**Split-core current transformer for busbars**

**Who needs it and why**
- Panel builders and meter fitters adding metering to finished low-voltage switchboards.
- They can isolate the board, but don't want to unbolt a busbar to thread a transformer over it.

**What it must do**
- Measure 600 A and feed a 5 A meter: class 1 to IEC 61869-2, 5 VA, 50 Hz.
- Open, pass round the bar and shut again with no loose pieces. Opens with a finger and thumb, at no more than 30 N on each side.
- Pass a bar or pack up to 80 mm thick and 120 mm high.
- Grip bars 5 to 80 mm thick and 60 to 120 mm high, carrying its own weight and a 20 N pull on the wiring.

**Fits with**
- Secondary wires of 1.5 to 6 mm², with a second wire place at each pole for a shorting or earthing link.
- Our stock push-in feet: slots 10.4 x 1.5 mm, two on each face at the lower edge.

**Safety**
- Busbar voltage up to 720 V; test voltage 3 kV for one minute.
- From bar to core or winding: 8 mm through air, 14 mm along surfaces.
- Fault current 36 kA for one second.
- IP20 with the wires connected; housing plastics rated V0.
- The opening and both terminals can be sealed against tampering.

**Size and mass**
- Shut, set for any of these bars: within 215 mm wide, 215 mm high and 65 mm deep.
- No more than 1.6 kg.

**Business**
- 6,000 a year, at a middle price.
- We mould plastics, wind transformers, and assemble by hand.
- Tool money is limited: large mouldings must come from plain two-part tools without slides.

**Design reasoning**

**The joint in the core decides the accuracy**

The meter takes 5 A directly, so I need a real transformer. A flexible air-cored coil would slip round the bar more easily, but it gives only a small voltage and would need a powered amplifier.

At 5 VA and 5 A the meter circuit takes 1.0 V. The winding is about 0.08 ohm, which adds 0.4 V. With 119 turns on a 15 x 15 mm core, the flux density is 1.4 / (4.44 x 50 x 119 x 225e-6) = 0.24 T, or about 0.25 T allowing for the strip's fill.

A core that opens has two joints. At 0.25 T, a gap of 0.02 mm in each takes about 5.6 ampere-turns of the 600. A gap of 0.1 mm in each would take 28, nearly 5%, so the joints must lie flat and stay shut.

The section follows from the same sum. A 10 x 10 mm core would run at more than twice the flux density, and its gaps would cost 2%. A 20 x 20 mm core would weigh about 1.6 kg by itself. At 15 mm the steel weighs 115 cm³ x 7.65 = 0.88 kg.

I choose grain-oriented strip, wound as one ring, annealed, impregnated, cut and ground. Ferrite with a permeability of 2,000 would act over this 513 mm path like another 0.26 mm of gap. The two halves of each ring stay together as a pair.

The ratio of 600 to 5 asks for 120 turns. I leave one off, which raises the secondary current by 0.8% and makes up for part of the exciting current. I estimate an error of -0.7% at rated current.

**Two thin coils**

One coil on one leg would need four layers, about 5 mm of wire. With its tube and tape it would reach 14.4 mm from the centre, and the shell's inside is at 14.3 mm. So I put 60 turns on one leg and 59 on the other, in series and aiding. Each turn is two strands of 1.18 mm wire side by side: 2.2 mm², at 2.3 A/mm². About 32 turns fit a layer, so two layers do. A single thicker strand of the same area would build up to 3.5 mm and foul the thickened walls behind the clamps.

The bobbins are PBT-GF30. The leads are 1.5 mm² with PTFE insulation. Both coils sit in the swinging frame, so no wire crosses the hinge.

**Shutting it the same way every time**

A separate closing piece could be dropped into the switchboard, so I hinge a U-shaped frame on a base. If the closing core were fixed in the base, the plastic rims would set the gap, and they can't hold hundredths of a millimetre. I let it float on two stainless springs instead. The ground faces meet first, and the core then sinks 2 mm before the rims touch. It has 0.3 mm of play, so it can rock until both joints lie flat.

Each spring has 1 mm wire, 8 mm outside diameter and four active coils, which gives 6.4 N/mm. Play in latch and hinge gives back about 0.5 mm. That leaves 3.7 mm of compression, or 47 N of spring force to shut the joints.

The spring force acts midway between the legs, so the latch carries 47 x 70 / 128 = 26 N and the hinge 21 N. The latch is one moulding with a button and a hook on each face. Each hook overlaps its ledge by 0.9 mm. A clamping screw would pull harder, but it needs a tool, and the springs already set the joint force.

The hinge pin is a shouldered rivet, as a screw could be undone behind the seal. Its 4 mm shank seats against a brass insert, and its 3 mm tail is spread over the insert's collar. That leaves 0.2 mm under its head, so it doesn't squeeze the ears against the base. The model shows the tail straight, as it goes in. The frame opens 94 degrees, which swings the base clear of the whole window.

**Holding bars from 5 to 80 mm**

Clamps running through the legs would meet the core and break the insulation. I put them outside, in slotted lugs on the two faces: six M4 screws, three from each side of the bar. Each has a clear plastic cap pressed on its plain 3 mm tip, and an 8 mm knurled head for finger and thumb.

A 50 mm screw closes the caps to 3.7 mm apart. A 45 mm screw would stop at 13.7 mm and miss the thin bars. Backed out, the caps sink partly into their lugs and leave the 81 x 121 mm window clear. The screw heads then stand 24 mm beyond the sides, which the width limit allows.

Finger-tight at 0.15 N m, a screw pushes with about 0.15 / (0.2 x 0.004) = 190 N. Its line lies 7 mm outside the wall, so it tries to twist the leg open. I thicken the wall from 2.2 to 3.7 mm behind each lug, and bond the frame's seam so that each leg is a closed box. There are no spare lugs for other bar positions: the 2.2 mm wall behind them would yield at about 0.5 x (2.2 / 3.7)² = 0.18 N m, hardly more than finger-tight.

**Keeping 720 V outside**

The housing is V0 polycarbonate, split into front and rear shells. Walls facing the bar are 2.7 mm thick. A plain butt seam there would give a path of only a few millimetres, so the shells overlap by 10 mm. The path through the joint and on to the coil is then about 15 mm. Where frame and base meet, a shield at the hinge end and an apron at the latch end stand between bar and core.

Each terminal is a brass block with a wire tunnel at the front and another at the rear, which gives the second wire place. Clear covers swing up for wiring. Their hoods are open downward for the wires, but the way in is only 10 mm deep.

**Making and assembling it**

At 6,000 a year, moulds pay for the shells, latch, covers, caps and bobbins. All the shells' lugs, slots and ledges lie along the mould's pull, so their tools need no slides. Terminals are sawn from flat bar and drilled in a jig. The hinge pin and clamp screws are cold-headed, and the insert is turned. The other screws, the nuts and the cover pins are bought.

The coils go on the U core first, then the leads are spliced and soldered. The wound core and terminals are laid in the rear frame shell, and the front shell is bonded and screwed on. In the base, the rear shell's cups hold the closing core and springs while the front shell goes on. The frame is then set on the base and pinned. After the electrical tests the pin's tail is riveted, and then come the terminal screws, covers, label and clamps.

**Check against the brief**

- *Ratio, class 1 at 5 VA:* to be tested. It depends on clean joint faces.
- *Bar 80 x 120 mm:* met, with a window of 81 x 121 mm. *No loose pieces:* met for the base, which stays on its pin, and for the closing core, which ribs keep in it. Missed for the tip caps if a screw is backed out hard, as its cap is what stops it at the lug. The press grips with about 12 N/mm² on 47 mm², which at a friction of 0.2 holds 113 N against the 190 N of a finger-tight screw. A lost cap would also leave bare steel toward the bar. Before release the tip needs a rolled barb, at most 3.2 mm across to pass the nut, and a pull test. The model still has it plain.
- *Grip, 5 to 80 mm thick:* met, down to 3.7 mm. *60 mm high:* met, if the bar sits at mid-height; the caps span 54 mm.
- *Weight and 20 N pull:* met when fresh. On each face one screw works against two, which share its 190 N. With a friction of 0.2 that holds 4 x 190 x 0.2 = 152 N against 34 N. Plastic relaxes, so the screws need retightening at service. Until then their force may fall to a quarter; that it stays above this isn't shown, and needs a heat test on a clamped bar.
- *Opening force of 30 N:* to be tested; a simple beam sum with hook friction gives about 20 N.
- *Wires of 1.5 to 6 mm², with a second place:* met at the terminals: the 4.8 mm tunnels take a fine-stranded 6 mm² conductor of 3.9 mm, and for the thinnest the screws reach within 0.6 mm of the tunnel floor. A 6 mm² wire must turn down within the 10 mm under its hood, which is to be tested.
- *Feet:* met, with slots of 10.4 x 1.5 mm.
- *8 mm air, 14 mm surface:* to be tested. I estimate 12.8 and 14.2 mm where frame and base meet. The second has almost nothing in hand, so it must be measured on first mouldings.
- *3 kV:* to be tested.
- *36 kA:* to be tested. The core saturates near 11 V, which limits the secondary current, but the forces on the housing need a test.
- *IP20:* met; a 12 mm finger can't enter a 10 mm gap.
- *V0 plastics:* met. *Seals:* not yet secure. Each cover has a slot for a sealing line, but a punch can drive out its pin. At the opening, windows at the latch take a sealing wire, and the hinge pin is a rivet, which only a drill gets out. A worn hinge therefore can't be repaired. But the base's three case screws stay in reach, and its seam isn't bonded. Before release the base must be bonded or its screws plugged, and the ends of the cover pins closed off.
- *Size:* met, at 198 x 192 x 55 mm with the clamps fully out, against 215 x 215 x 65 mm.
- *Mass:* met, at about 1.4 kg of the 1.6 kg allowed.
- *Tools without slides for large mouldings:* met.
- *Middle price:* not costed.

Three other weak spots remain, and all are still open. A clamp screw driven to about 0.5 N m would yield the plastic, which also keeps out the 720 V, and a spanner on a hexagon easily does that. So the heads are round, knurled and small. On 8 mm, finger and thumb would each have to pull 0.5 / 0.008 = 63 N round the rim, against 19 N for finger-tight. A strong hand may come near that, so it must be tested before release, and pliers must be kept off. The hinge's open stop carries the frame's weight but mustn't be leaned on. The load it can bear must be worked out before release, and the stop thickened if a hand can break it. And as with any current transformer, the secondary must be shorted before the meter comes off. Opened under load it can give a dangerous voltage, so a shorting link goes into the second wire places first, with the board isolated. The label must say so, and warn against pliers; its print isn't in the model yet.

design.py (build123d, millimetres) builds the pieces and their assembly, and ends with product, the parts list, where each made piece names the folder of its shop programs. Its other words: bodies: what moves as one, the first standing still; joins: how the copies of a body hold; joints: a tree, each at 0 in the pose drawn; after: joints that move first; holds_by: the pair that keeps a setting, or hand, or load; stops: copies that meet at the end of a range; followers: pushed along until they touch; springs: their two ends; order: each copy with the way it comes from, and how far; show: about six seconds of the product at work; stands: false if it is held, hung or bolted down; mounted: what a wall, door or bench holds; along: threaded on before the wire is fixed; in_place: wound, tied or threaded where it sits; limbs: a latch, tab or flap that bends as part of its piece; yearly: how many are made in a year; spec: the ratings, loads, sizes and flows of such a product; tools: tool points with their payload; harnesses: wires and cables with their ends, holds and runs, cut to length.

FILE: design.py
"""Hinged split-core current transformer, 600/5 A, for busbars to 80 x 120."""
from math import cos, radians, sin, tan

from build123d import *


CUT, BOTH = Mode.SUBTRACT, (-1, 1)

# Housing. Shells and cores lie flat: x across, y up the shut product, z from the seam to the face.
WIDTH, HEIGHT, HALF, BASE_H = 150, 190, 16.5, 34
WINDOW_W, WINDOW_H = 81, 121  # CT window 80: 1 over the 80 x 120 bar space
EDGE_R, DRAFT, PLAY, SNUG = 0.5, 0.6, 0.3, 0.1
WALL, RIB, LIP, LIP_H = 2.2, 1.4, 1.05, 2
SKIN = 1.5  # ribs end this far under the outside
# Insulation for 720 V, 8 through air and 14 along plastic: the walls that face the bar are LINING thick, and their halves overlap by LAP.
# Where frame and base meet, a shield on the base (hinge end) and an apron on the frame (latch end) stand between bar and core
LINING, LAP, SHIELD_Y, SHIELD_Z = 2.7, 10, 41.5, 12.5
SCREW_EDGE, SINK_D, SINK_DEEP = 6, 8.4, 6.5
SCREW_D, SCREW_L, CLEAR_D, PILOT_D, BOSS_D, SINK_WALL = 2.9, 19, 3.4, 2.5, 6.1, 1.2
END_SCREW_X, END_SINK_D, FRAME_SCREW_Y, BASE_SCREW_Y = 70.2, 6, 45, 17  # from the rear, at both ends
CRUSH, CRUSH_R = 0.2, 0.5  # nuts are pressed between ribs that give by CRUSH
METAL_FIT, PLASTIC_FIT = 0.02, 0.03  # press fits: the hole is this much smaller than what goes in
SEAL_X, SEAL_W, SEAL_H, SEAL_BAR = 71.4, 2.4, 6, 1  # windows for a sealing wire
FOOT_W, FOOT_Y, FOOT_SLOT, FOOT_SET = 10.4, 2.4, 1.5, 1  # seats for push-in mounting feet
FIELD, FIELD_X, FIELD_Y, FIELD_DEEP = 10.5, 33, 17.5, 0.5
POLE_FIELD_W, POLE_FIELD_H, POLE_FIELD_X, POLE_FIELD_Y = 15, 8, 64, 157.5
ROOF_LINE_X, ROOF_LINE_W, ROOF_LINE_DEEP = 42, 0.8, 0.2
LABEL_L, LABEL_W, LABEL_R, LABEL_T = 68, 21, 1, 0.15
SIDE, INNER, LEG_X = WIDTH / 2, HALF - WALL, (WIDTH + WINDOW_W) / 4
WINDOW_TOP, WINDOW_MID = BASE_H + WINDOW_H, BASE_H + WINDOW_H / 2

# Hinge
PIN_X, PIN_Y, PIN_D, EAR_R, EAR_T, OPEN = -70, 28.5, 4, 5, 6, 18.5
HEAD_D, HEAD_H, TAIL_D, TAIL_L, COLLAR_D, COLLAR_T = 8.5, 2, 3, 2, 7, 1  # the tail stands out by TAIL_L, to be riveted
INSERT_D, INSERT_L, END_PLAY, SWING = 4, 5, 0.2, 94
EAR_Z, RECESS_X, RECESS_Y = HALF - EAR_T, PIN_X + EAR_R + PLAY, PIN_Y - EAR_R - PLAY
RECESS_Z, SHANK_L = EAR_Z - END_PLAY, 2 * HALF + END_PLAY - INSERT_L
PIN_L = SHANK_L + INSERT_L + COLLAR_T + TAIL_L

# Core and coils
PRIMARY_AMPS, SECONDARY_AMPS = 600, 5
CORE, CUT_Y = 15, 37
PRESS, FLOAT = 2, 2.5  # the closing core sinks by PRESS as the rims meet, and can go as far as FLOAT
STRIP, CORE_R, CORE_LOW, CORE_HIGH, POLE_CHAMFER = 0.3, 2, 12, 176, 0.5
BULKHEAD_Y, CRADLE_X, CRADLE_Z = 44, 28, 4
BOBBIN_L, BORE, TUBE, TUBE_R, FLANGE, FLANGE_T, NOTCH_W = 84, 15.4, 18.4, 1.5, 26, 1.6, 4
WIRE, STRANDS, BUILD, TAPE = 1.18, 2, 3, 0.2
SPRING_X, SPRING_D, SPRING_WIRE, SPRING_COILS, SPRING_FREE, CUP_T, CUP_FLOOR = 38, 8, 1, 4, 14, 1.6, 1.1
TURNS, TRIM = PRIMARY_AMPS // SECONDARY_AMPS // 2, 1  # on each leg; one coil is TRIM short, to make up for the exciting current
COIL_L, SPRING_L = BOBBIN_L - 2 * FLANGE_T, CORE_LOW + PRESS - WALL
CAGE, CORE_STOP = SPRING_D / 2 + PLAY, CORE_LOW + PRESS - FLOAT

# Latch
TAB_W, TAB_Y, GUIDE_T, GUIDE_Y, GUIDE_Z = 21, 29, 1.5, 26.5, 11.3
TONGUE_W, DOVETAIL_W, DOVETAIL_H, PAD_W, LATCH_Y, HOOK_TOP = 15.5, 20, 5, 4, 7, 34.5
BUTTON_D, BUTTON_H, BUTTON_Y = 14.5, 1.6, 21
TONGUE_T, BRIDGE_T, BRIDGE_W, LEDGE, LEDGE_H, CATCH, RELEASE = 1.8, 2, 24, 1.1, 2, 0.9, 4.4
BUTTON_TRAVEL, STOP_T = 0.9, 1.2  # a rib behind each button then meets the core
HOOK_PLAY = 0.3  # room between hook and ledge as the rims meet
LEAN = INNER * tan(radians(DRAFT))
TAB_END, GUIDE_X, BRIDGE_TOP = TAB_Y + LEAN, (TAB_W - GUIDE_T) / 2 - LEAN, LATCH_Y + BRIDGE_T
SHIELD_X, ROOF_END = LEG_X - CORE / 2 - PLAY - LINING, LEG_X - TAB_W / 2 - PLAY

# Bar clamps: M4 screws with small knurled heads, in ISO 4035 nuts. They open to the whole window, and shut on a bar 4 thick
LUG_L, LUG_W, LUG_H, LUG_R, LUG_DRAFT, LUG_FOOT = 10, 11, 10.5, 1, 2, 2.5
LUG_X, LUG_PITCH = 50.5, 46.5
GRIP_D, GRIP_H, GRIP_FLUTES, GRIP_FLUTE = 8, 5, 20, 0.6  # the knurled head, for fingers only
M4, PITCH, CLAMP_L, CLAMP_X, CLAMP_Z, NUT_X, NUT_AF, NUT_H = 4, 0.7, 50, 73, 23.5, 51.3, 7, 2
CAP_D, CAP_L, CAP_BORE_L, CAP_RIBS, CAP_RIB, CAP_NOSE = 6.4, 8.5, 5, 8, 1.2, 1.5
TIP_D = 3  # the screw's plain tip passes the nut, and is pressed into the cap
BACKING_L, BACKING_T = 28, 1.5  # the wall is thicker behind each lug
CAP_STOP, NUT_SLOT, NUT_SEAT = WINDOW_W / 2 + CAP_L, NUT_H + 2 * SNUG, CLAMP_Z - NUT_AF / 2 / cos(radians(30))
TWO_LUGS = [WINDOW_MID + k * LUG_PITCH / 2 for k in BOTH]

# Terminals (pillar type with M4 screws, for 1.5 to 6 mm2: solid, stranded or in a ferrule) and their covers
TERMINAL_X, TERMINAL_Y, ENTRY = 68, 172, 6
TERMINAL_L, TERMINAL_W, TERMINAL_H, TERMINAL_PITCH, TERMINAL_SCREW_L, SEAT = 28, 8, 10, 14, 8, 3
TUNNEL_D, TUNNEL_L, TUNNEL_Z, LEAD_HOLE, LEAD_HOLE_L, DRILL_POINT = 4.8, 10.5, 3.8, 2, 3, 118
PIVOT_X, PIVOT_Y, PIVOT_D, PIVOT_L = 55, 186.5, 2, 30
POCKET_W, POCKET_Y, POCKET_DEEP = 11, 181, 2.5
HOOD_W, HOOD_Y, HOOD_SIDE, HOOD_OUT, HOOD_R, HOOD_T, HOOD_SEAT = 13.4, 170, 24.5, 27, 2.5, 1.2, 0.7
LID_T, LID_R, LID_EDGE, KNUCKLE_W, FINGER_W, FINGER_TIP, SKIRT = 1.4, 0.8, 4, 16, 1.7, -1, 1.2
SLOT_L, SLOT_W = 6, 1.6
EYE_Y, EYE_W, EYE_H = 185, 2, 1.6  # a nylon sealing line goes through the lid's slot and this eye in the frame's side
NOTCH_Y, NOTCH_Z = 178, 24  # each hood's inner wall is cut away where it swings over the wire
CHEEK, PIP_D, PIP_H, COVER_SWING = 3.5, 1.8, 0.6, 95
TERMINAL_TOP, WELL_X = TERMINAL_Y + TERMINAL_H, 2 * TERMINAL_X - SIDE + WALL
LID_Z, HOOD_GAP = HEIGHT + SNUG - PIVOT_Y, HALF - PLAY


def drafted(outline, start, end, mode=Mode.ADD, angle=DRAFT):
    """Extrudes an outline from height start to end; it narrows toward end by the draft."""
    neutral = Plane((0, 0, start), z_dir=(0, 0, end - start))
    prisms = [Solid.extrude(Pos(0, 0, start) * face, (0, 0, end - start)) for face in outline.faces()]
    if angle:
        prisms = [p.draft([f for f in p.faces() if abs(f.normal_at().Z) < 1e-6], neutral, angle) for p in prisms]
    add(prisms, mode=mode)


def rect(x0, x1, y0, y1):
    return Pos((x0 + x1) / 2, (y0 + y1) / 2) * Face.make_rect(abs(x1 - x0), abs(y1 - y0))


def strip(x, width, y0, y1):
    return rect(x - width / 2, x + width / 2, y0, y1)


def disc(d, x=0, y=0):
    return Pos(x, y) * Face(Wire.make_circle(d / 2))


def crush_ribs(across, count):
    """Pointed ribs in a socket, round a part of this size."""
    with BuildSketch() as ribs:
        with PolarLocations(across / 2 - CRUSH + CRUSH_R, count, 90):
            RegularPolygon(CRUSH_R, 3, rotation=180)
    return ribs.sketch


def frame_outline(inset=0):
    with BuildSketch() as outline:
        add(strip(0, WIDTH - 2 * inset, BASE_H + inset, HEIGHT - inset))
        add(strip(0, WINDOW_W + 2 * inset, 0, WINDOW_TOP + inset), mode=CUT)
    return outline.sketch


def base_outline(inset=0):
    with BuildSketch() as outline:
        add(strip(0, WIDTH - 2 * inset, inset, BASE_H - inset))
        fillet(outline.vertices().group_by(Axis.X)[0].sort_by(Axis.Y)[-1], BASE_H - PIN_Y - inset)
    return outline.sketch


def core_outline(play=0):
    """The wound ring before it is cut."""
    with BuildSketch() as ring:
        with Locations((0, (CORE_LOW + CORE_HIGH) / 2)):
            RectangleRounded(2 * LEG_X + CORE + 2 * play, CORE_HIGH - CORE_LOW + 2 * play, CORE_R + CORE + play)
            RectangleRounded(2 * LEG_X - CORE - 2 * play, CORE_HIGH - CORE_LOW - 2 * CORE - 2 * play, CORE_R - play, mode=CUT)
    return ring.sketch


def button_outline(play=0):
    """A latch tongue with its dovetail foot, about x = 0."""
    with BuildSketch() as outline:
        half = [(DOVETAIL_W / 2 + play, LATCH_Y - play), (TONGUE_W / 2 + play, LATCH_Y + DOVETAIL_H), (TONGUE_W / 2 + play, HOOK_TOP + 1)]
        Polygon(*half, *[(-x, y) for x, y in reversed(half)], align=None)
    return outline.sketch


def lugs(places):
    """Lugs at (x, y, angle away from the window): a U slot for the screw, a recess that the cap backs into, and a pocket that seats and grips the nut."""
    r, top, cap_w = (M4 + PLAY) / 2, HALF + LUG_H, CAP_D + CAP_RIB + PLAY
    with BuildPart() as lug:
        drafted(strip(0, LUG_L, -LUG_W / 2, LUG_W / 2), HALF - 1, top, angle=LUG_DRAFT)
        fillet(lug.edges().group_by(Axis.Z)[1], LUG_R)
        with BuildSketch(Plane.XZ):  # a flared foot on the side that takes the thrust, grooved into two buttresses
            Polygon((0, HALF), (LUG_L / 2 + LUG_FOOT, HALF), (LUG_L / 2 - PLAY, HALF + LUG_FOOT), (0, HALF + LUG_FOOT), align=None)
        extrude(amount=LUG_W / 2 - PLAY, both=True)
        with BuildSketch(Plane.YZ):
            with BuildLine():
                Polyline((-r, CLAMP_Z), (-r - SNUG, top), (r + SNUG, top), (r, CLAMP_Z))
                ThreePointArc((r, CLAMP_Z), (0, CLAMP_Z - r), (-r, CLAMP_Z))
            make_face()
        extrude(amount=LUG_L, both=True, mode=CUT)
        drafted(rect(-LUG_L, CAP_STOP - LUG_X + SNUG, -cap_w / 2, cap_w / 2), top, HALF, CUT)
        with Locations((NUT_X - LUG_X, 0)):
            drafted(rect(NUT_SLOT / 2 + RIB, LUG_L, -r + SNUG, r - SNUG), CLAMP_Z, HALF, CUT)
            drafted(strip(0, NUT_SLOT, -NUT_AF / 2 - SNUG, NUT_AF / 2 + SNUG), top, HALF, CUT)
            drafted(strip(0, NUT_SLOT, -RIB / 2, RIB / 2), HALF, NUT_SEAT, angle=0)
            drafted(crush_ribs(NUT_AF, 2), HALF, CLAMP_Z + M4 / 2, angle=0)
    return [Pos(x, y) * Rot(0, 0, angle) * lug.part for x, y, angle in places]


def screw_boss(head, sink_d):
    """Half of a case screw's column: the sunk seat of its head, or its pilot hole."""
    drafted(disc(BOSS_D), INNER, 0)
    if head:
        drafted(disc(sink_d + 2 * SINK_WALL), INNER, HALF - SINK_DEEP - WALL)
        drafted(disc(sink_d), HALF, HALF - SINK_DEEP, CUT)
        drafted(disc(CLEAR_D), 0, HALF - SINK_DEEP, CUT)
    else:
        drafted(disc(PILOT_D), 0, INNER, CUT)


def frame_bar_side(depth, more):
    """The window, grown by depth into the frame's walls, and by more past their ends."""
    return strip(0, WINDOW_W + 2 * depth, BASE_H - more, WINDOW_TOP + depth)


def base_bar_side(depth, more):
    """The same for the base's roof and shield."""
    return rect(-SHIELD_X - depth, ROOF_END + more, BASE_H - depth, SHIELD_Y + more)


def lap_rebate(bar_side):
    return bar_side(LINING + 0.5, 1) - bar_side(LINING / 2 - SNUG, 2)


def joining(front, screw_y, wall_y, end_y, outline, zone, bar_side):
    """Three screws hold a pair of shells together. They overlap by the rear's deep lap toward the bar, and by the front's low lip within zone."""
    drafted(strip(0, WALL, screw_y, wall_y), INNER, 0)
    with Locations((0, screw_y)):
        screw_boss(front, SINK_D)
    for s in BOTH:
        with Locations((s * END_SCREW_X, end_y)):
            drafted(rect(0, s * (SIDE - SKIN - END_SCREW_X), -WALL, WALL), INNER, 0)
            screw_boss(not front, END_SINK_D)
    if front:
        drafted((outline(WALL - LIP) - outline(WALL)) & zone(0), 0, -LIP_H, angle=0)
        drafted(lap_rebate(bar_side), 0, LAP + PLAY, CUT)
    else:
        drafted((outline(LIP) - outline(WALL + SNUG)) & zone(PLAY), 0, LIP_H + PLAY, CUT, angle=0)
        drafted(bar_side(LINING, 0) - bar_side(LINING / 2, 1), 0, -LAP)


def entry(side):
    return strip(side * TERMINAL_X, ENTRY, TERMINAL_Y + TUNNEL_Z - ENTRY / 2, TERMINAL_Y + TUNNEL_Z + ENTRY / 2)


def pocket(side):
    return strip(side * PIVOT_X, POCKET_W, POCKET_Y, HEIGHT + 1)


def terminal_corner(s):
    """A well with a socket for the terminal and a wire entry; the cover's pivot and the seats of its hood and skirt."""
    drafted(rect(s * (WELL_X - RIB), s * WELL_X, TERMINAL_Y - RIB, HEIGHT - SKIN), INNER, 0)
    drafted(rect(s * (WELL_X - RIB / 2), s * (SIDE - SKIN), TERMINAL_Y - RIB, TERMINAL_TOP + RIB), INNER, INNER - SEAT, angle=0)
    drafted(strip(s * TERMINAL_X, TERMINAL_W + 2 * SNUG, TERMINAL_Y, TERMINAL_TOP + 2 * SNUG), INNER - SEAT, INNER, CUT, angle=0)
    drafted(entry(s), 0, HALF, CUT)
    drafted(strip(s * PIVOT_X, POCKET_W + 2 * SKIN, POCKET_Y - SKIN, HEIGHT - SKIN), INNER, INNER - POCKET_DEEP, angle=0)
    drafted(pocket(s), HALF, HALF - POCKET_DEEP, CUT, angle=0)
    drafted(disc(PIVOT_D, s * PIVOT_X, PIVOT_Y), INNER - POCKET_DEEP, HALF, CUT, angle=0)
    drafted(rect(s * PIVOT_X, s * (SIDE + 1), POCKET_Y, HEIGHT + 1) + rect(s * (PIVOT_X + POCKET_W / 2), s * (SIDE + 1), HOOD_Y - 1, POCKET_Y),
            HALF, HALF - HOOD_SEAT, CUT, angle=0)
    drafted(rect(s * (SIDE - WALL - 0.5), s * (SIDE + 1), HEIGHT - SKIRT, HEIGHT + 1), HALF, 0, CUT)
    with Locations((s * (TERMINAL_X - HOOD_W / 2 + HOOD_T + PIP_D / 2 + SNUG), NOTCH_Y + PIP_D, HALF - HOOD_SEAT + PIP_H / 2)):
        Cone(PIP_D / 2, PIP_D / 8, PIP_H)  # the hood snaps shut over this pip


def frame_rooms():
    """The hollows of a frame shell, each an outline and its depth from the seam."""
    mouths = [rect(s * WINDOW_W / 2, s * (LEG_X + TAB_W / 2 + PLAY), GUIDE_Y - 1, BULKHEAD_Y) for s in BOTH]
    wells = [rect(s * WELL_X, s * (SIDE - WALL), TERMINAL_Y, HEIGHT + 1) for s in BOTH]
    knuckles = [(strip(s * PIVOT_X, POCKET_W - 2 * SNUG, POCKET_Y, HEIGHT + 1), KNUCKLE_W / 2 + PLAY) for s in BOTH]
    eyes = [(rect(s * TERMINAL_X, s * (SIDE + 1), EYE_Y, EYE_Y + EYE_H), EYE_W / 2) for s in BOTH]
    room = frame_outline(WALL) + mouths + wells - frame_bar_side(LINING, BASE_H)
    ear = rect(-SIDE, PIN_X + EAR_R, RECESS_Y, BASE_H + WALL) + rect(PIN_X + EAR_R - WALL, PIN_X + EAR_R, BASE_H, BULKHEAD_Y)  # with its rib
    return [(room - ear, INNER), (room + rect(-SIDE - 1, RECESS_X, RECESS_Y, BASE_H + PLAY), EAR_Z), *knuckles, *eyes]


def frame_lip(more):
    """The lip runs up the outside of the legs and along the top, clear of the terminal corners."""
    legs = [rect(s * LEG_X, s * SIDE, FRAME_SCREW_Y + BOSS_D - more, HOOD_Y + more) for s in BOTH]
    return strip(0, 2 * (PIVOT_X - POCKET_W + more), HOOD_Y, HEIGHT) + legs


def frame_shell(front):
    with BuildPart() as shell:
        with BuildSketch(mode=Mode.PRIVATE) as outline:  # the U with its hinge ear and latch tab
            add([frame_outline(), disc(2 * EAR_R, PIN_X, PIN_Y), strip(PIN_X, 2 * EAR_R, PIN_Y, BASE_H), strip(LEG_X, TAB_W, TAB_Y, BASE_H)])
        drafted(outline.sketch, 0, HALF)
        fillet(shell.faces().sort_by(Axis.Z)[-1].edges(), EDGE_R)
        for room, depth in frame_rooms():
            drafted(room, 0, depth, CUT)
        # Bulkheads close the legs; cradles hold core and bobbins, and leave the middle free for the leads
        for s in BOTH:
            for y, z in (BULKHEAD_Y, 0), *[(WINDOW_MID + k * (BOBBIN_L / 2 + RIB / 2 + PLAY), CRADLE_Z) for k in BOTH]:
                drafted(rect(s * (WINDOW_W / 2 + SKIN), s * (SIDE - SKIN), y - RIB / 2, y + RIB / 2), INNER, z)
            drafted(strip(s * CRADLE_X, RIB, WINDOW_TOP + SKIN, HEIGHT - SKIN), INNER, CRADLE_Z)
        drafted(Pos(0, SNUG - PLAY) * core_outline(PLAY) & strip(0, WIDTH, CUT_Y, HEIGHT), 0, CORE / 2 + SNUG, CUT)  # the springs seat the core upward
        for s in BOTH:
            terminal_corner(s)
        # Behind the latch tab: a ledge for the hook, between two guides
        drafted(strip(LEG_X, TAB_W - GUIDE_T, TAB_END, TAB_Y + LEDGE_H), INNER, INNER - LEDGE, angle=0)
        with Locations(*[(LEG_X + s * GUIDE_X, 0) for s in BOTH]):
            drafted(strip(0, GUIDE_T, TAB_END, BASE_H + WALL), INNER, GUIDE_Z, angle=0)
            drafted(strip(0, GUIDE_T, GUIDE_Y, BASE_H), INNER - PLAY, GUIDE_Z, angle=0)
        if front:  # the apron reaches across to the rear guide
            drafted(strip(LEG_X - GUIDE_X, GUIDE_T, TAB_END, SHIELD_Y), INNER, 2 * SNUG - GUIDE_Z)
        drafted(strip(SEAL_X, SEAL_W, BASE_H + SEAL_BAR, BASE_H + SEAL_BAR + SEAL_H), HALF, INNER, CUT, angle=0)
        with BuildSketch(Plane.XY.offset(HALF)):  # sunk fields, left blank
            with Locations(*[(s * POLE_FIELD_X, POLE_FIELD_Y) for s in BOTH]):
                Rectangle(POLE_FIELD_W, POLE_FIELD_H)
        extrude(amount=-FIELD_DEEP / 2, mode=CUT)
        drafted(disc(PIN_D + 2 * SNUG, PIN_X, PIN_Y), EAR_Z, HALF if front else HALF - INSERT_L, CUT, angle=0)
        drafted(disc(INSERT_D - PLASTIC_FIT, PIN_X, PIN_Y), EAR_Z, HALF, CUT, angle=0)
        side = -1 if front else 1
        for s, heights in (side, [WINDOW_MID]), (-side, TWO_LUGS):
            add(lugs([(s * LUG_X, y, 90 - 90 * s) for y in heights]))
            for y in heights:
                drafted(rect(s * (WINDOW_W / 2 + EDGE_R), s * (SIDE - EDGE_R), y - BACKING_L / 2, y + BACKING_L / 2), INNER, INNER - BACKING_T, angle=45)
        joining(front, HEIGHT - SCREW_EDGE, HEIGHT - SKIN, FRAME_SCREW_Y, frame_outline, frame_lip, frame_bar_side)
    return shell.part


def ear_recess():
    return rect(-SIDE - 1, RECESS_X, RECESS_Y, BASE_H + 1)


def base_room():
    """The hollow of a base shell: open at the top round both ends of the core, solid round the hinge pin."""
    guide = CORE + 2 * PLAY
    mouths = [strip(x, width, PIN_Y, BASE_H + 1) for x, width in ((-LEG_X, guide), (LEG_X, TAB_W + 2 * PLAY), (SEAL_X, 2 * (SIDE - WALL - SEAL_X)))]
    return base_outline(WALL) + mouths - rect(-SIDE, -LEG_X - guide / 2, PIN_Y - PIN_D / 2 - WALL, BASE_H + 1) - base_bar_side(LINING, 0)


def base_lip(more):
    return strip(0, 2 * (SPRING_X - SPRING_D + more), 0, BASE_H / 2)


def base_shell(front):
    with BuildPart() as shell:
        drafted(base_outline(), 0, HALF)
        fillet(shell.faces().sort_by(Axis.Z)[-1].edges(), EDGE_R)
        drafted(base_room(), 0, INNER, CUT)
        # Recess for the frame's ear, and the bore of the hinge pin
        behind = rect(SKIN - SIDE, RECESS_X + WALL, RECESS_Y - WALL, PIN_Y) + rect(PIN_X, RECESS_X + WALL, PIN_Y, BASE_H - PLAY)
        drafted(behind, INNER, RECESS_Z - WALL)
        drafted(ear_recess(), HALF, RECESS_Z, CUT)
        drafted(disc(PIN_D + PLAY + SNUG, PIN_X, PIN_Y), 0, RECESS_Z, CUT)
        drafted(rect(-SHIELD_X - LINING, -SHIELD_X, BASE_H - 1, SHIELD_Y), 0, SHIELD_Z)
        # Ribs guide the floating core. The rear's stops and spring cups reach past the seam, so it holds core and springs until the front shuts
        with GridLocations(2 * SPRING_X, 0, 2, 1):
            for k in BOTH:
                drafted(strip(k * (CAGE + CUP_T / 2), CUP_T, SKIN, BASE_H - SKIN), INNER, 0)
            drafted(strip(0, RIB, SKIN, CORE_STOP), INNER, CAGE)
        channel = strip(0, 2 * (SPRING_X + SPRING_D), CORE_STOP, BASE_H - LINING if front else CORE_LOW + PRESS + CORE)
        drafted(channel, 0, CORE / 2 + PLAY, CUT)
        with GridLocations(2 * SPRING_X, 0, 2, 1):
            if front:
                drafted(strip(0, 2 * (CAGE + CUP_T), WALL - CUP_FLOOR - SNUG, CORE_STOP + 1), 0, CAGE + SNUG, CUT)
            else:
                cup = strip(0, 2 * (CAGE + CUP_T - LEAN), WALL - CUP_FLOOR, BASE_H - WALL) - strip(0, 2 * (CAGE + LEAN), WALL, BASE_H)
                drafted(cup - channel, 0, -CAGE)
        for s in BOTH:  # ledges hold the latch's bridge down
            drafted(rect(LEG_X + s * (DOVETAIL_W / 2 + PLAY), LEG_X + s * (SIDE - LEG_X - WALL), BRIDGE_TOP, BRIDGE_TOP + RIB), INNER, INNER - SEAT, angle=0)
        # Through the face: the latch's window and notch, the sealing wire's window, the slots for feet
        with BuildSketch(Plane.XY.offset(HALF)):
            with Locations((LEG_X, 0)):
                add([button_outline(PLAY), strip(0, TAB_W + 2 * PLAY, TAB_Y - PLAY, BASE_H + 1)])
                add(strip(0, PAD_W, 0, LATCH_Y), mode=CUT)
            add(strip(SEAL_X, SEAL_W, BASE_H - SEAL_BAR - SEAL_H, BASE_H - SEAL_BAR))
            add([strip(s * LEG_X, FOOT_W, FOOT_Y, FOOT_Y + FOOT_SLOT) for s in BOTH])
        extrude(amount=-WALL, mode=CUT)
        for s in BOTH:
            drafted(strip(s * LEG_X, FOOT_W, -1, FOOT_Y), HALF, HALF - FOOT_SET, CUT, angle=0)
            drafted(strip(s * ROOF_LINE_X, ROOF_LINE_W, BASE_H - ROOF_LINE_DEEP - LEAN, BASE_H + 1), HALF, 0, CUT)
        with BuildSketch(Plane.XY.offset(HALF)):  # sunk fields, left blank
            with Locations((-FIELD_X, FIELD_Y), (FIELD_X, FIELD_Y)):
                Rectangle(FIELD, FIELD)
            add(disc(FIELD, -LEG_X, FIELD_Y))
        extrude(amount=-FIELD_DEEP, mode=CUT)
        joining(front, SCREW_EDGE, SKIN, BASE_SCREW_Y, base_outline, base_lip, base_bar_side)
    return shell.part


def make_frame_front():
    return frame_shell(True)


def make_frame_rear():
    return mirror(frame_shell(False), Plane.YZ)


def make_base_front():
    return base_shell(True)


def make_base_rear():
    return mirror(base_shell(False), Plane.YZ)


def core_half(y0, y1):
    with BuildPart() as core:
        with BuildSketch():
            add(core_outline())
            add(strip(0, WIDTH, y0, y1), mode=Mode.INTERSECT)
        extrude(amount=CORE / 2, both=True)
        # The pole faces slide on each other as the hinge shuts, so their outermost strips are chamfered
        chamfer(core.edges().filter_by(Axis.Z).filter_by_position(Axis.Y, CUT_Y - SNUG, CUT_Y + SNUG), POLE_CHAMFER)
    return core.part


def make_u_core():
    return core_half(CUT_Y, HEIGHT)


def make_closing_core():
    return core_half(0, CUT_Y)


def make_bobbin():
    # Lies along y; the leads pass the notches of its flanges
    with BuildPart() as bobbin:
        drafted(strip(0, TUBE, -COIL_L / 2 - 1, COIL_L / 2 + 1), 0, TUBE / 2)
        fillet(bobbin.edges().filter_by(Axis.Y).group_by(Axis.Z)[-1], TUBE_R)
        for s in BOTH:
            drafted(strip(0, FLANGE, s * COIL_L / 2, s * BOBBIN_L / 2), 0, FLANGE / 2)
        drafted(strip(0, NOTCH_W, -BOBBIN_L, BOBBIN_L), FLANGE / 2, TUBE / 2, CUT)
        mirror(about=Plane.XY)
        with BuildSketch(Plane.XZ):
            Rectangle(BORE, BORE)
        extrude(amount=BOBBIN_L / 2, both=True, taper=-DRAFT, mode=CUT)
    return bobbin.part


def layer(under, thick):
    """A layer wound round the bobbin's tube."""
    with BuildPart() as wound:
        with BuildSketch():
            for build, mode in (under + thick, Mode.ADD), (under, CUT):
                RectangleRounded(TUBE + 2 * build, TUBE + 2 * build, TUBE_R + build, mode=mode)
        extrude(amount=COIL_L / 2, both=True)
    return wound.part


def make_coil():
    return layer(0, BUILD)


def make_coil_tape():
    return layer(BUILD, TAPE)


def make_core_spring():
    with BuildPart() as spring:
        with BuildSketch():
            Circle(SPRING_D / 2)
            Circle(SPRING_D / 2 - SPRING_WIRE, mode=CUT)
        extrude(amount=SPRING_L)
    return spring.part


def make_latch():
    """Two springy tongues on a bridge, each with a button and a ramped hook; x runs through the base."""
    stem, catch, floor, jog = INNER - LEDGE - SNUG, TAB_Y + LEDGE_H + HOOK_PLAY, BRIDGE_TOP, TAB_Y - PLAY
    back, barb = stem - TONGUE_T, stem + SNUG + CATCH
    with BuildPart() as latch:
        with BuildSketch(mode=Mode.PRIVATE) as profile:
            Polygon((back, LATCH_Y), (HALF, LATCH_Y), (HALF, jog), (stem, jog), (stem, catch), (barb, catch), (barb, catch + 0.5), (back + 1.2, HOOK_TOP),
                    (back, HOOK_TOP), (back, jog - TONGUE_T), (HALF - TONGUE_T, jog - TONGUE_T), (HALF - TONGUE_T, floor), (back, floor), align=None)
            fillet(profile.vertices().sort_by_distance((HALF - TONGUE_T, floor))[0], 0.5)
            add(rect(CORE / 2 + BUTTON_TRAVEL, HALF, BUTTON_Y - STOP_T / 2, BUTTON_Y + STOP_T / 2))
        drafted(profile.sketch, 0, DOVETAIL_W / 2)
        extrude(Rot(0, 90, 0) * button_outline(), amount=HALF + 1, dir=(1, 0, 0), mode=Mode.INTERSECT)
        mirror(about=Plane.XY)
        with BuildSketch(Plane.XY.shift_origin((HALF - SNUG, BUTTON_Y, 0))):
            with BuildLine():
                dome = SagittaArc((0, -BUTTON_D / 2), (0, BUTTON_D / 2), -BUTTON_H)
                Line(dome @ 0, dome @ 1)
            make_face()
            split(bisect_by=Plane.XZ)
        revolve(axis=Axis((0, BUTTON_Y, 0), (1, 0, 0)))
        mirror(about=Plane.YZ)
        for s in BOTH:  # the bridge is wider than the dovetails, so the shells trap it
            drafted(strip(0, 2 * (INNER - SNUG), LATCH_Y, floor), 0, s * BRIDGE_W / 2)
    return latch.part


def hood_outline(inset=0):
    """Both hoods of a cover, seen from above."""
    with BuildSketch() as outline:
        w, side = HOOD_W / 2 - inset, HOOD_SIDE - inset / 2
        with BuildLine():
            for s in BOTH:
                ThreePointArc((-w, s * side), (0, s * (HOOD_OUT - inset)), (w, s * side))
                Line((s * w, -side), (s * w, side))
        make_face()
        fillet(outline.vertices(), HOOD_R - inset)
    return Pos(TERMINAL_X - PIVOT_X, 0) * outline.sketch


def cover_rooms():
    """Each an outline and its height: inside the hoods, over the frame, under the skirt, and where the wires pass."""
    middle = TERMINAL_X - PIVOT_X
    return [(hood_outline(HOOD_T), LID_Z), (rect(-HOOD_OUT, middle + HOOD_W / 2 - HOOD_T, -HOOD_GAP, HOOD_GAP), LID_Z),
            (strip(0, 2 * HOOD_OUT, -HOOD_GAP, HOOD_GAP), LID_Z - SKIRT + SNUG), (rect(LID_EDGE + 1, middle, -NOTCH_Z, NOTCH_Z), NOTCH_Y - PIVOT_Y)]


def make_cover():
    """About its pivot: a slotted lid with a skirt, a wire hood down each face, a knuckle and two side fingers."""
    top, bottom, edge = LID_Z + LID_T, HOOD_Y - PIVOT_Y, HOOD_GAP - PLAY
    with BuildPart() as cover:
        drafted(hood_outline(), bottom, top)
        fillet(cover.faces().sort_by(Axis.Z)[-1].edges(), LID_R)
        for room, height in cover_rooms():
            drafted(room, bottom, height, CUT)
        with BuildSketch(Plane.XY.offset(LID_Z)):
            add([rect(LID_EDGE, TERMINAL_X - PIVOT_X, -edge, edge), rect(0, LID_EDGE, -KNUCKLE_W / 2, KNUCKLE_W / 2)])
            add([rect(FINGER_TIP, LID_EDGE, s * (edge - FINGER_W), s * edge) for s in BOTH])
        extrude(amount=LID_T)
        drafted(strip(TERMINAL_X - PIVOT_X, SLOT_L, -SLOT_W / 2, SLOT_W / 2), top, LID_Z, CUT, angle=0)
        with BuildSketch(Plane.XZ):
            Circle(top)
            add(rect(0, CHEEK, 0, top))
            add(rect(-top, CHEEK, -CHEEK, top), mode=Mode.INTERSECT)
        extrude(amount=KNUCKLE_W / 2, both=True)
        with BuildSketch(Plane.XZ):
            Circle(LID_Z)
            add([rect(0, top, 0, LID_Z), rect(-top, top, -top, 0)])
        extrude(amount=KNUCKLE_W / 2 - LID_T, both=True, mode=CUT)
        Cylinder(PIVOT_D / 2 + SNUG, KNUCKLE_W, rotation=(90, 0, 0), mode=CUT)
    return cover.part


def drilled(d, depth):
    """A blind hole with its drill point, down from the origin."""
    with BuildPart() as hole:
        with BuildSketch(Plane.XZ):
            Polygon((0, 0), (0, -depth - d / 2 / tan(radians(DRILL_POINT / 2))), (d / 2, -depth), (d / 2, 0), align=None)
        revolve()
    return hole.part


def make_terminal():
    # A block with a wire tunnel and a tapped hole for each face, and a hole beneath for the coil's lead
    with BuildPart() as terminal:
        Box(TERMINAL_W, TERMINAL_L, TERMINAL_H, align=(Align.CENTER, Align.CENTER, Align.MIN))
        for s in BOTH:
            add(Plane((0, s * TERMINAL_L / 2, TUNNEL_Z), z_dir=(0, s, 0)) * drilled(TUNNEL_D, TUNNEL_L), mode=CUT)
            drafted(disc(M4, 0, s * TERMINAL_PITCH / 2), TERMINAL_H, TUNNEL_Z, CUT, angle=0)
        add(Rot(180, 0, 0) * drilled(LEAD_HOLE, LEAD_HOLE_L), mode=CUT)
    return terminal.part


def make_hinge_pin():
    """A shouldered rivet, its tail still straight. The shoulder locks against the insert, and the smooth head stays clear of the ear."""
    r = HEAD_D / 2
    with BuildPart() as pin:
        with BuildSketch(Plane.XZ):
            Polygon((0, -PIN_L), (TAIL_D / 2, -PIN_L), (TAIL_D / 2, -SHANK_L), (PIN_D / 2, -SHANK_L), (PIN_D / 2, 0),
                    (r, 0), (r, HEAD_H - 0.5), (r - 0.5, HEAD_H), (0, HEAD_H), align=None)
        revolve()
        chamfer(pin.edges().sort_by(Axis.Z)[0], 0.4)
    return pin.part


def make_insert():
    """Takes the hinge pin's tail; its collar lies on the ear, so it can't be pulled through."""
    with BuildPart() as insert:
        drafted(disc(INSERT_D) - disc(TAIL_D - METAL_FIT), 0, -INSERT_L, angle=0)
        drafted(disc(COLLAR_D) - disc(TAIL_D - METAL_FIT), 0, COLLAR_T, angle=0)
    return insert.part


def make_clamp_screw():
    with BuildPart() as screw:
        drafted(disc(GRIP_D), 0, GRIP_H, angle=0)
        chamfer(screw.edges().sort_by(Axis.Z)[-1], 0.5)
        with PolarLocations(GRIP_D / 2, GRIP_FLUTES):
            drafted(disc(GRIP_FLUTE), 0, GRIP_H, CUT, angle=0)
        drafted(disc(M4), 0, CAP_BORE_L - CLAMP_L, angle=0)
        drafted(disc(TIP_D), 0, -CLAMP_L, angle=0)
        chamfer(screw.edges().sort_by(Axis.Z)[0], 0.45)
    return screw.part


def make_tip_cap():
    with BuildPart() as cap:
        drafted(disc(CAP_D), 0, CAP_L, angle=1)
        fillet(cap.edges().sort_by(Axis.Z)[-1], 0.6)
        with PolarLocations(CAP_D / 2 - SNUG, CAP_RIBS):
            drafted(disc(CAP_RIB), 0, CAP_L - CAP_NOSE)
        drafted(disc(TIP_D - PLASTIC_FIT), 0, CAP_BORE_L, CUT, angle=0)
    return cap.part


def make_label():
    with BuildPart() as label:
        with BuildSketch():
            RectangleRounded(LABEL_L, LABEL_W, LABEL_R)
        extrude(amount=LABEL_T)
    return label.part


# Standard parts
def hexagon(height):
    with BuildPart() as head:
        with BuildSketch():
            RegularPolygon(NUT_AF / 2, 6, major_radius=False)
        extrude(amount=height)
        with BuildSketch(Plane.XZ):
            Polygon((0, 0), (NUT_AF / 2, 0), (NUT_AF / 2 + 0.6, 0.45), (NUT_AF / 2 + 0.6, height - 0.45), (NUT_AF / 2, height), (0, height), align=None)
        revolve(mode=Mode.INTERSECT)
    return head.part


def make_clamp_nut():
    with BuildPart() as nut:
        add(hexagon(NUT_H))
        Hole(M4 / 2)
    return nut.part


def pan_screw(d, length, head_d, head_h):
    with BuildPart() as screw:
        drafted(disc(head_d), 0, head_h, angle=0)
        fillet(screw.edges().sort_by(Axis.Z)[-1], head_h / 2)
        drafted(disc(d), 0, -length, angle=0)
        with PolarLocations(0, 2, angular_range=180):
            drafted(strip(0, d / 5, -d / 2, d / 2), head_h, head_h / 3, CUT, angle=0)
    return screw.part


def make_case_screw():
    return pan_screw(SCREW_D, SCREW_L, 5.5, 2.4)


def make_terminal_screw():
    return pan_screw(M4, TERMINAL_SCREW_L, 8, 3.1)


def make_cover_pin():
    with BuildPart() as pin:
        drafted(disc(PIVOT_D), 0, PIVOT_L, angle=0)
        chamfer(pin.edges().filter_by(GeomType.CIRCLE), 0.2)
    return pin.part


FRAME = Pos(PIN_X, 0, PIN_Y) * Rot(0, -OPEN, 0) * Pos(-PIN_X, 0, -PIN_Y)
FRONT, REAR = Rot(90, 0, 0), Rot(0, 0, 180) * Rot(90, 0, 0)
SIDEWAYS = Plane((0, 0, 0), (0, 1, 0), (1, 0, 0)).location
# Clamp screws: side of the window, face, height
CLAMPS = [(-1, -1, WINDOW_MID), *[(1, -1, z) for z in TWO_LUGS], (1, 1, WINDOW_MID), *[(-1, 1, z) for z in TWO_LUGS]]
TERMINAL_SEATS = [FRAME * Pos(s * TERMINAL_X, k * TERMINAL_PITCH / 2, TERMINAL_TOP) for s in BOTH for k in BOTH]


def clamp_place(side, face, z, x):
    return FRAME * Pos(side * x, face * CLAMP_Z, z) * Rot(0, side * 90, 0) * Rot(0, 0, 90)


def swung(x, y, z):
    return list((FRAME * Pos(x, y, z)).position)


def way(x, z):
    return [x * cos(radians(OPEN)) - z * sin(radians(OPEN)), 0, x * sin(radians(OPEN)) + z * cos(radians(OPEN))]

if __name__ == "__main__":
    bobbin, coil, tape, spring, terminal, cover = make_bobbin(), make_coil(), make_coil_tape(), make_core_spring(), make_terminal(), make_cover()
    screw, nut, cap, case_screw = make_clamp_screw(), make_clamp_nut(), make_tip_cap(), make_case_screw()
    terminal_screw, cover_pin = make_terminal_screw(), make_cover_pin()
    assembly = Compound(children=[
        FRONT * make_base_front(),  # Base front-1
        REAR * make_base_rear(),  # Base rear-1
        Pos(LEG_X, 0, 0) * SIDEWAYS * make_latch(),  # Latch-1
        Pos(0, 0, PRESS) * FRONT * make_closing_core(),  # Closing core-1
        *[Pos(s * SPRING_X, 0, WALL) * spring for s in BOTH],  # Core spring
        Pos(0, SINK_DEEP - HALF, SCREW_EDGE) * FRONT * case_screw,  # Case screw-1
        FRAME * FRONT * make_frame_front(),  # Frame front-1
        FRAME * REAR * make_frame_rear(),  # Frame rear-1
        FRAME * Pos(0, SINK_DEEP - HALF, HEIGHT - SCREW_EDGE) * FRONT * case_screw,  # Case screw-2
        Pos(END_SCREW_X, HALF - SINK_DEEP, BASE_SCREW_Y) * REAR * case_screw,  # Case screw-3
        FRAME * Pos(END_SCREW_X, HALF - SINK_DEEP, FRAME_SCREW_Y) * REAR * case_screw,  # Case screw-4
        Pos(-END_SCREW_X, HALF - SINK_DEEP, BASE_SCREW_Y) * REAR * case_screw,  # Case screw-5
        FRAME * Pos(-END_SCREW_X, HALF - SINK_DEEP, FRAME_SCREW_Y) * REAR * case_screw,  # Case screw-6
        FRAME * FRONT * make_u_core(),  # U core-1
        *[FRAME * Pos(s * LEG_X, 0, WINDOW_MID) * SIDEWAYS * bobbin for s in BOTH],  # Bobbin
        FRAME * Pos(-LEG_X, 0, WINDOW_MID) * coil,  # Coil-1
        FRAME * Pos(LEG_X, 0, WINDOW_MID) * coil,  # Trimmed coil-1
        *[FRAME * Pos(s * LEG_X, 0, WINDOW_MID) * tape for s in BOTH],  # Coil tape
        *[FRAME * Pos(s * TERMINAL_X, 0, TERMINAL_Y) * terminal for s in BOTH],  # Terminal
        *[seat * terminal_screw for seat in TERMINAL_SEATS],  # Terminal screw
        *[FRAME * Pos(s * PIVOT_X, 0, PIVOT_Y) * Rot(0, 0, 90 - 90 * s) * cover for s in BOTH],  # Terminal cover
        *[FRAME * Pos(s * PIVOT_X, PIVOT_L / 2, PIVOT_Y) * FRONT * cover_pin for s in BOTH],  # Cover pin
        FRAME * Pos(0, 0, HEIGHT) * make_label(),  # Label-1
        Pos(PIN_X, -HALF - END_PLAY, PIN_Y) * FRONT * make_hinge_pin(),  # Hinge pin-1
        Pos(PIN_X, HALF, PIN_Y) * REAR * make_insert(),  # Hinge insert-1
        *[clamp_place(*c, NUT_X - NUT_H / 2) * nut for c in CLAMPS],  # Clamp nut
        *[clamp_place(*c, CLAMP_X) * screw for c in CLAMPS],  # Clamp screw
        *[clamp_place(*c, CLAMP_X - CLAMP_L + CAP_BORE_L) * Rot(180, 0, 0) * cap for c in CLAMPS],  # Tip cap
    ])


def copies(name, count=2):
    return [f"{name}-{n + 1}" for n in range(count)]


def made(folder, material, finish, **more):
    return {"folder": folder, "material": material, "finish": finish, **more}


def coil_end(n, x):
    return {"on": COILS[n], "by": "lead", "at": swung(x, 0, COIL_TOP), "out": UP}


BROWN, CORE_STEEL = "#4f2f24 plastic", "grain-oriented electrical steel"
TO_FRONT, TO_REAR, UP, DOWN = [0, -1, 0], [0, 1, 0], way(0, 1), way(0, -1)
COILS = {1: "Coil-1", 2: "Trimmed coil-1"}  # wound the same way; the link joins their like ends, so they aid each other
COIL_TOP, LEAD_OFF = WINDOW_MID + COIL_L / 2, (TUBE + BUILD) / 2
LINK_X, LINK_Y, TAPE_X = LEG_X - LEAD_OFF, (WINDOW_TOP + LINING + CORE_HIGH - CORE) / 2, 17
LEAD = "1.5 mm2 PTFE"  # S1, left coil, link, right coil, S2 in series; each coil's two leads are soldered to its winding and anchored under its tape
LUG_END = LUG_L / 2 - (CLAMP_Z - GRIP_D / 2 - HALF + 1) * tan(radians(LUG_DRAFT))
CLAMP_IN = (CLAMP_X - LUG_X - LUG_END) * 360 / PITCH  # degrees, until the head meets the lug
CLAMP_OUT = (CAP_STOP - CLAMP_X + CLAMP_L - CAP_BORE_L) * 360 / PITCH  # until the cap is in its recess, its nose flush with the window
SIDES, TONGUE_ROOT, LID_ROOT = [(1, -1), (2, 1)], BRIDGE_TOP + 1, KNUCKLE_W / 2 + 0.5
FRAME_SHELLS, FACES = {-1: "Frame front-1", 1: "Frame rear-1"}, {-1: "front", 1: "rear"}

product = {
    "name": "Split-core current transformer 600/5 A, 80 x 120",
    "yearly": 6000,
    "pieces": {
        "Base front": made("base_front", "PC V0", BROWN),
        "Base rear": made("base_rear", "PC V0", BROWN),
        "Frame front": made("frame_front", "PC V0", BROWN),
        "Frame rear": made("frame_rear", "PC V0", BROWN),
        "Latch": made("latch", "PC V0", BROWN),
        "U core": made("u_core", CORE_STEEL, "steel"),
        "Closing core": made("closing_core", CORE_STEEL, "steel"),
        "Core spring": made("core_spring", "stainless steel 304", "stainless steel"),
        "Bobbin": made("bobbin", "PBT-GF30 V0", "black plastic"),
        "Coil": made("coil", "copper winding", "copper"),
        "Trimmed coil": made("trimmed_coil", "copper winding", "copper"),
        "Coil tape": made("coil_tape", "insulation winding", "yellow plastic"),
        "Terminal": made("terminal", "brass C360", "nickel"),
        "Terminal cover": made("terminal_cover", "PC V0", "clear"),
        "Tip cap": made("tip_cap", "PC V0", "clear"),
        "Label": made("label", "polyester film", "white plastic"),
        "Hinge pin": made("hinge_pin", "bolt steel 23MnB4", "zinc steel"),  # left soft, for riveting
        "Hinge insert": made("hinge_insert", "brass C360", "nickel"),
        "Case screw": {"bought": f"TAPPING {SCREW_D}x{SCREW_L}"},
        "Terminal screw": {"bought": f"ISO7045 M4x{TERMINAL_SCREW_L}"},
        "Cover pin": {"bought": f"grooved pin ISO 8741 {PIVOT_D} x {PIVOT_L}", "material": "steel", "finish": "zinc steel", "grams": 0.7},
        "Clamp screw": made("clamp_screw", "bolt steel 23MnB4", "zinc steel",
                            threads=[{"male": True, "d": M4, "pitch": PITCH, "from": [0, 0, CAP_BORE_L - CLAMP_L], "to": [0, 0, -2 * PITCH]}]),
        "Clamp nut": {"bought": "ISO4035 M4"},
    },
    "bodies": {
        "base": ["Base rear-1", "Base front-1", "Latch-1", "Case screw-1", "Case screw-3", "Case screw-5"],
        "frame": [*FRAME_SHELLS.values(), "Case screw-2", "Case screw-4", "Case screw-6", "U core-1", "Label-1", "Hinge pin-1", "Hinge insert-1",
                  *copies("Bobbin"), *COILS.values(), *copies("Coil tape"), *copies("Terminal"), *copies("Cover pin"),
                  *copies("Terminal screw", 4), *copies("Clamp nut", 6)],
        "closing core": ["Closing core-1"],
        **{f"cover {n}": [f"Terminal cover-{n}"] for n in (1, 2)},
        **{f"clamp {n}": [f"Clamp screw-{n}", f"Tip cap-{n}"] for n in range(1, 7)},
    },
    "joins": [
        [*FRAME_SHELLS.values(), "glue"],  # polyurethane adhesive in lap and lip: each leg is a closed box, which the clamps can't twist open
        ["Hinge insert-1", "Frame rear-1", "press"],  # its collar takes the pull
        ["Hinge pin-1", "Hinge insert-1", "press"],  # its tail is riveted over the insert's collar
        *[["Label-1", shell, "glue"] for shell in FRAME_SHELLS.values()],
        *[[pin, "Frame front-1", "press"] for pin in copies("Cover pin")],  # by its grooved half
        *[[COILS[n], f"{other}-{n}", "glue"] for n in (1, 2) for other in ("Bobbin", "Coil tape")],  # varnish, and the tape's adhesive
        *[[f"Clamp nut-{n}", FRAME_SHELLS[face], "press"] for n, (_, face, _) in enumerate(CLAMPS, 1)],
        *[[f"Tip cap-{n}", f"Clamp screw-{n}", "press"] for n in range(1, 7)],
    ],
    "joints": [
        {"name": "open", "type": "hinge", "on": "base", "moves": "frame", "at": [PIN_X, 0, PIN_Y], "axis": TO_FRONT, "range": [-OPEN, SWING - OPEN],
         "holds_by": "hand", "after": {"front button": RELEASE, "rear button": RELEASE}},
        {"name": "float", "type": "slide", "on": "base", "moves": "closing core", "at": [0, 0, CUT_Y], "axis": [0, 0, 1], "range": [-FLOAT, 0]},  # it also rocks, to lie flat
        *[{"name": f"cover {n}", "type": "hinge", "on": "frame", "moves": f"cover {n}", "at": swung(s * PIVOT_X, 0, PIVOT_Y), "axis": [0, -s, 0], "range": [0, COVER_SWING],
           "holds_by": [f"front hood {n}", "Frame front-1"]} for n, s in SIDES],
        *[{"name": f"clamp {n}", "type": "screw", "on": "frame", "moves": f"clamp {n}", "at": swung(s * LUG_X, face * CLAMP_Z, z), "axis": way(-s, 0),
           "pitch": PITCH, "range": [-CLAMP_OUT, CLAMP_IN]} for n, (s, face, z) in enumerate(CLAMPS, 1)],
    ],
    "limbs": [
        *[{"name": name, "of": "Latch-1", "box": [[min(s * 8, s * 20), TONGUE_ROOT, -DOVETAIL_W], [max(s * 8, s * 20), HOOK_TOP + 1, DOVETAIL_W]],
           "at": [LEG_X, s * (HALF - TONGUE_T / 2), TONGUE_ROOT], "axis": [s, 0, 0], "range": [0, RELEASE]} for name, s in (("front button", -1), ("rear button", 1))],
        *[{"name": f"{FACES[k]} hood {n}", "of": f"Terminal cover-{n}", "box": [[-5, min(k * s * LID_ROOT, k * s * 30), -20], [25, max(k * s * LID_ROOT, k * s * 30), 10]],
           "at": swung(s * TERMINAL_X, k * LID_ROOT, HEIGHT + LID_T / 2), "axis": way(k, 0), "range": [0, 2]} for n, s in SIDES for k in BOTH],
    ],
    "stops": [
        {"joint": "open", "at": -OPEN, "between": ["Frame front-1", "Base front-1"]},
        {"joint": "open", "at": SWING - OPEN, "between": ["Frame front-1", "Base front-1"]},
        *[{"joint": "float", "at": end, "between": ["Closing core-1", "Base rear-1"]} for end in (-FLOAT, 0)],
        *[{"joint": f"{face} button", "at": RELEASE, "between": [f"{face} button", "Closing core-1"]} for face in FACES.values()],
        *[{"joint": f"cover {n}", "at": COVER_SWING, "between": [f"Terminal cover-{n}", "Frame front-1"]} for n in (1, 2)],
    ],
    "followers": [
        {"joint": "float", "between": ["Closing core-1", "U core-1"], "toward": 1},
        {"joint": "front button", "between": ["front button", "Frame front-1"], "toward": -1},
        {"joint": "rear button", "between": ["rear button", "Frame rear-1"], "toward": -1},
        *[{"joint": f"{FACES[k]} hood {n}", "between": [f"{FACES[k]} hood {n}", FRAME_SHELLS[k]], "toward": -1} for n in (1, 2) for k in BOTH],
    ],
    "springs": [{"copy": f"Core spring-{n}", "from": ["base", [s * SPRING_X, 0, WALL]], "to": ["closing core", [s * SPRING_X, 0, WALL + SPRING_L]]} for n, s in SIDES],
    "harnesses": [
        # Each terminal is soldered to its lead just before it is seated in the shell
        *[{"name": f"Lead {net}", "after": "Terminal-2",
           "ends": {"coil": coil_end(n, s * (LEG_X + LEAD_OFF)), "bar": {"on": f"Terminal-{n}", "by": "solder", "at": swung(s * TERMINAL_X, 0, TERMINAL_Y), "out": DOWN}},
           "runs": [{"via": ["coil", 0, *[swung(s * (SIDE - WALL - 2), 0, z) for z in (COIL_TOP + 12, TERMINAL_Y - 12)], "bar"], "dressed": True, "cover": "sleeve"}],
           "wires": [[net, "coil.1", "bar.1", f"{LEAD} {colour}", SECONDARY_AMPS]]}
          for n, s, net, colour in ((1, -1, "S1", "red"), (2, 1, "S2", "black"))],
        # The coils' inner leads are spliced and sleeved once both are on the core, and taped to it
        {"name": "Coil link", "after": "@coil 2",
         "ends": {"left": coil_end(1, -LINK_X), "right": coil_end(2, LINK_X), "joint": {"by": "splice", "at": swung(0, 0, LINK_Y), "along": way(1, 0), "body": "frame"}},
         "holds": {f"tape {n}": {"by": "tape", "on": "U core-1", "at": swung(s * TAPE_X, 0, LINK_Y), "along": way(1, 0)} for n, s in SIDES},
         "runs": [{"via": [end, 0, swung(s * LINK_X, 0, LINK_Y), f"tape {n}", 0, "joint"], "dressed": True, "cover": "sleeve"} for end, (n, s) in zip(("left", "right"), SIDES)],
         "wires": [["link", f"{end}.1", "joint.1", f"{LEAD} white", SECONDARY_AMPS] for end in ("left", "right")]},
    ],
    "order": [
        {"put": ["Base rear-1"]},
        {"put": ["Closing core-1", "Latch-1"], "from": TO_FRONT, "travel": 40},
        {"put": copies("Core spring"), "from": TO_FRONT, "travel": 30},
        {"put": ["Base front-1"], "from": TO_FRONT, "travel": 30},
        {"put": ["Case screw-1"], "from": TO_FRONT, "travel": 30},
        {"put": ["Case screw-3", "Case screw-5"], "from": TO_REAR, "travel": 30},
        {"group": "frame", "steps": [
            {"put": ["Frame rear-1"]},
            {"put": ["Hinge insert-1"], "from": TO_REAR, "travel": 10},
            {"group": "wound core", "steps": [
                {"put": ["U core-1"]},
                *[step for n in (1, 2) for step in (
                    {"group": f"coil {n}", "steps": [{"put": [f"Bobbin-{n}"]}, {"put": [COILS[n]], "in_place": "wound"}, {"put": [f"Coil tape-{n}"], "in_place": "wound"}]},
                    {"put": [f"@coil {n}"], "from": DOWN, "travel": 110})]]},
            {"put": ["@wound core"], "from": TO_FRONT, "travel": 30},
            {"put": copies("Terminal"), "from": TO_FRONT, "travel": 30},
            {"put": ["Frame front-1"], "from": TO_FRONT, "travel": 30},
            {"put": ["Case screw-2"], "from": TO_FRONT, "travel": 30},
            {"put": ["Case screw-4", "Case screw-6"], "from": TO_REAR, "travel": 30}]},
        {"put": ["@frame"], "from": UP, "travel": 40},
        {"put": ["Hinge pin-1"], "from": TO_FRONT, "travel": 40},
        {"put": copies("Terminal screw", 4), "from": UP, "travel": 25},
        {"put": copies("Terminal cover"), "from": UP, "travel": 30},
        {"put": copies("Cover pin"), "from": TO_FRONT, "travel": 40},
        {"put": ["Label-1"], "from": UP, "travel": 10},
        *[step for n, (s, face, _) in enumerate(CLAMPS, 1) for step in (
            {"put": [f"Clamp nut-{n}"], "from": [0, face, 0], "travel": 15},
            {"put": [f"Clamp screw-{n}"], "from": way(s, 0), "travel": 55},
            {"put": [f"Tip cap-{n}"], "from": way(-s, 0), "travel": 10})],
    ],
    "show": [
        {"move": {"open": 45}, "seconds": 1.2},
        {"move": {"open": -OPEN}, "seconds": 1.6},
        {"move": {f"clamp {n}": CLAMP_IN for n in range(1, 7)}, "seconds": 1.6},
        {"move": {"cover 1": 90, "cover 2": 90}, "seconds": 0.9},
        {"move": {"cover 1": 0, "cover 2": 0}, "seconds": 0.7},
    ],
    "spec": {
        # The volts are those of the busbar, toward which the housing insulates; the secondary gives about 1.4 V. The loss is the rated limit
        "volts": 720, "amps": PRIMARY_AMPS, "hz": 50, "ka": 36, "watts_lost": 5, "cooling": "AN", "ip": 20, "grams": 1400,
        "mates": [["Frame front-1", "CT window 80", swung(0, -HALF, WINDOW_MID), TO_FRONT]],
        "swap": {"pull": [-1, 0, 0], "grip": "Frame front-1", "release": "front button", "live": False, "tools": True},  # both buttons are pinched
    },
    "stands": False,
    "mounted": ["Base front-1", "Base rear-1"],
}
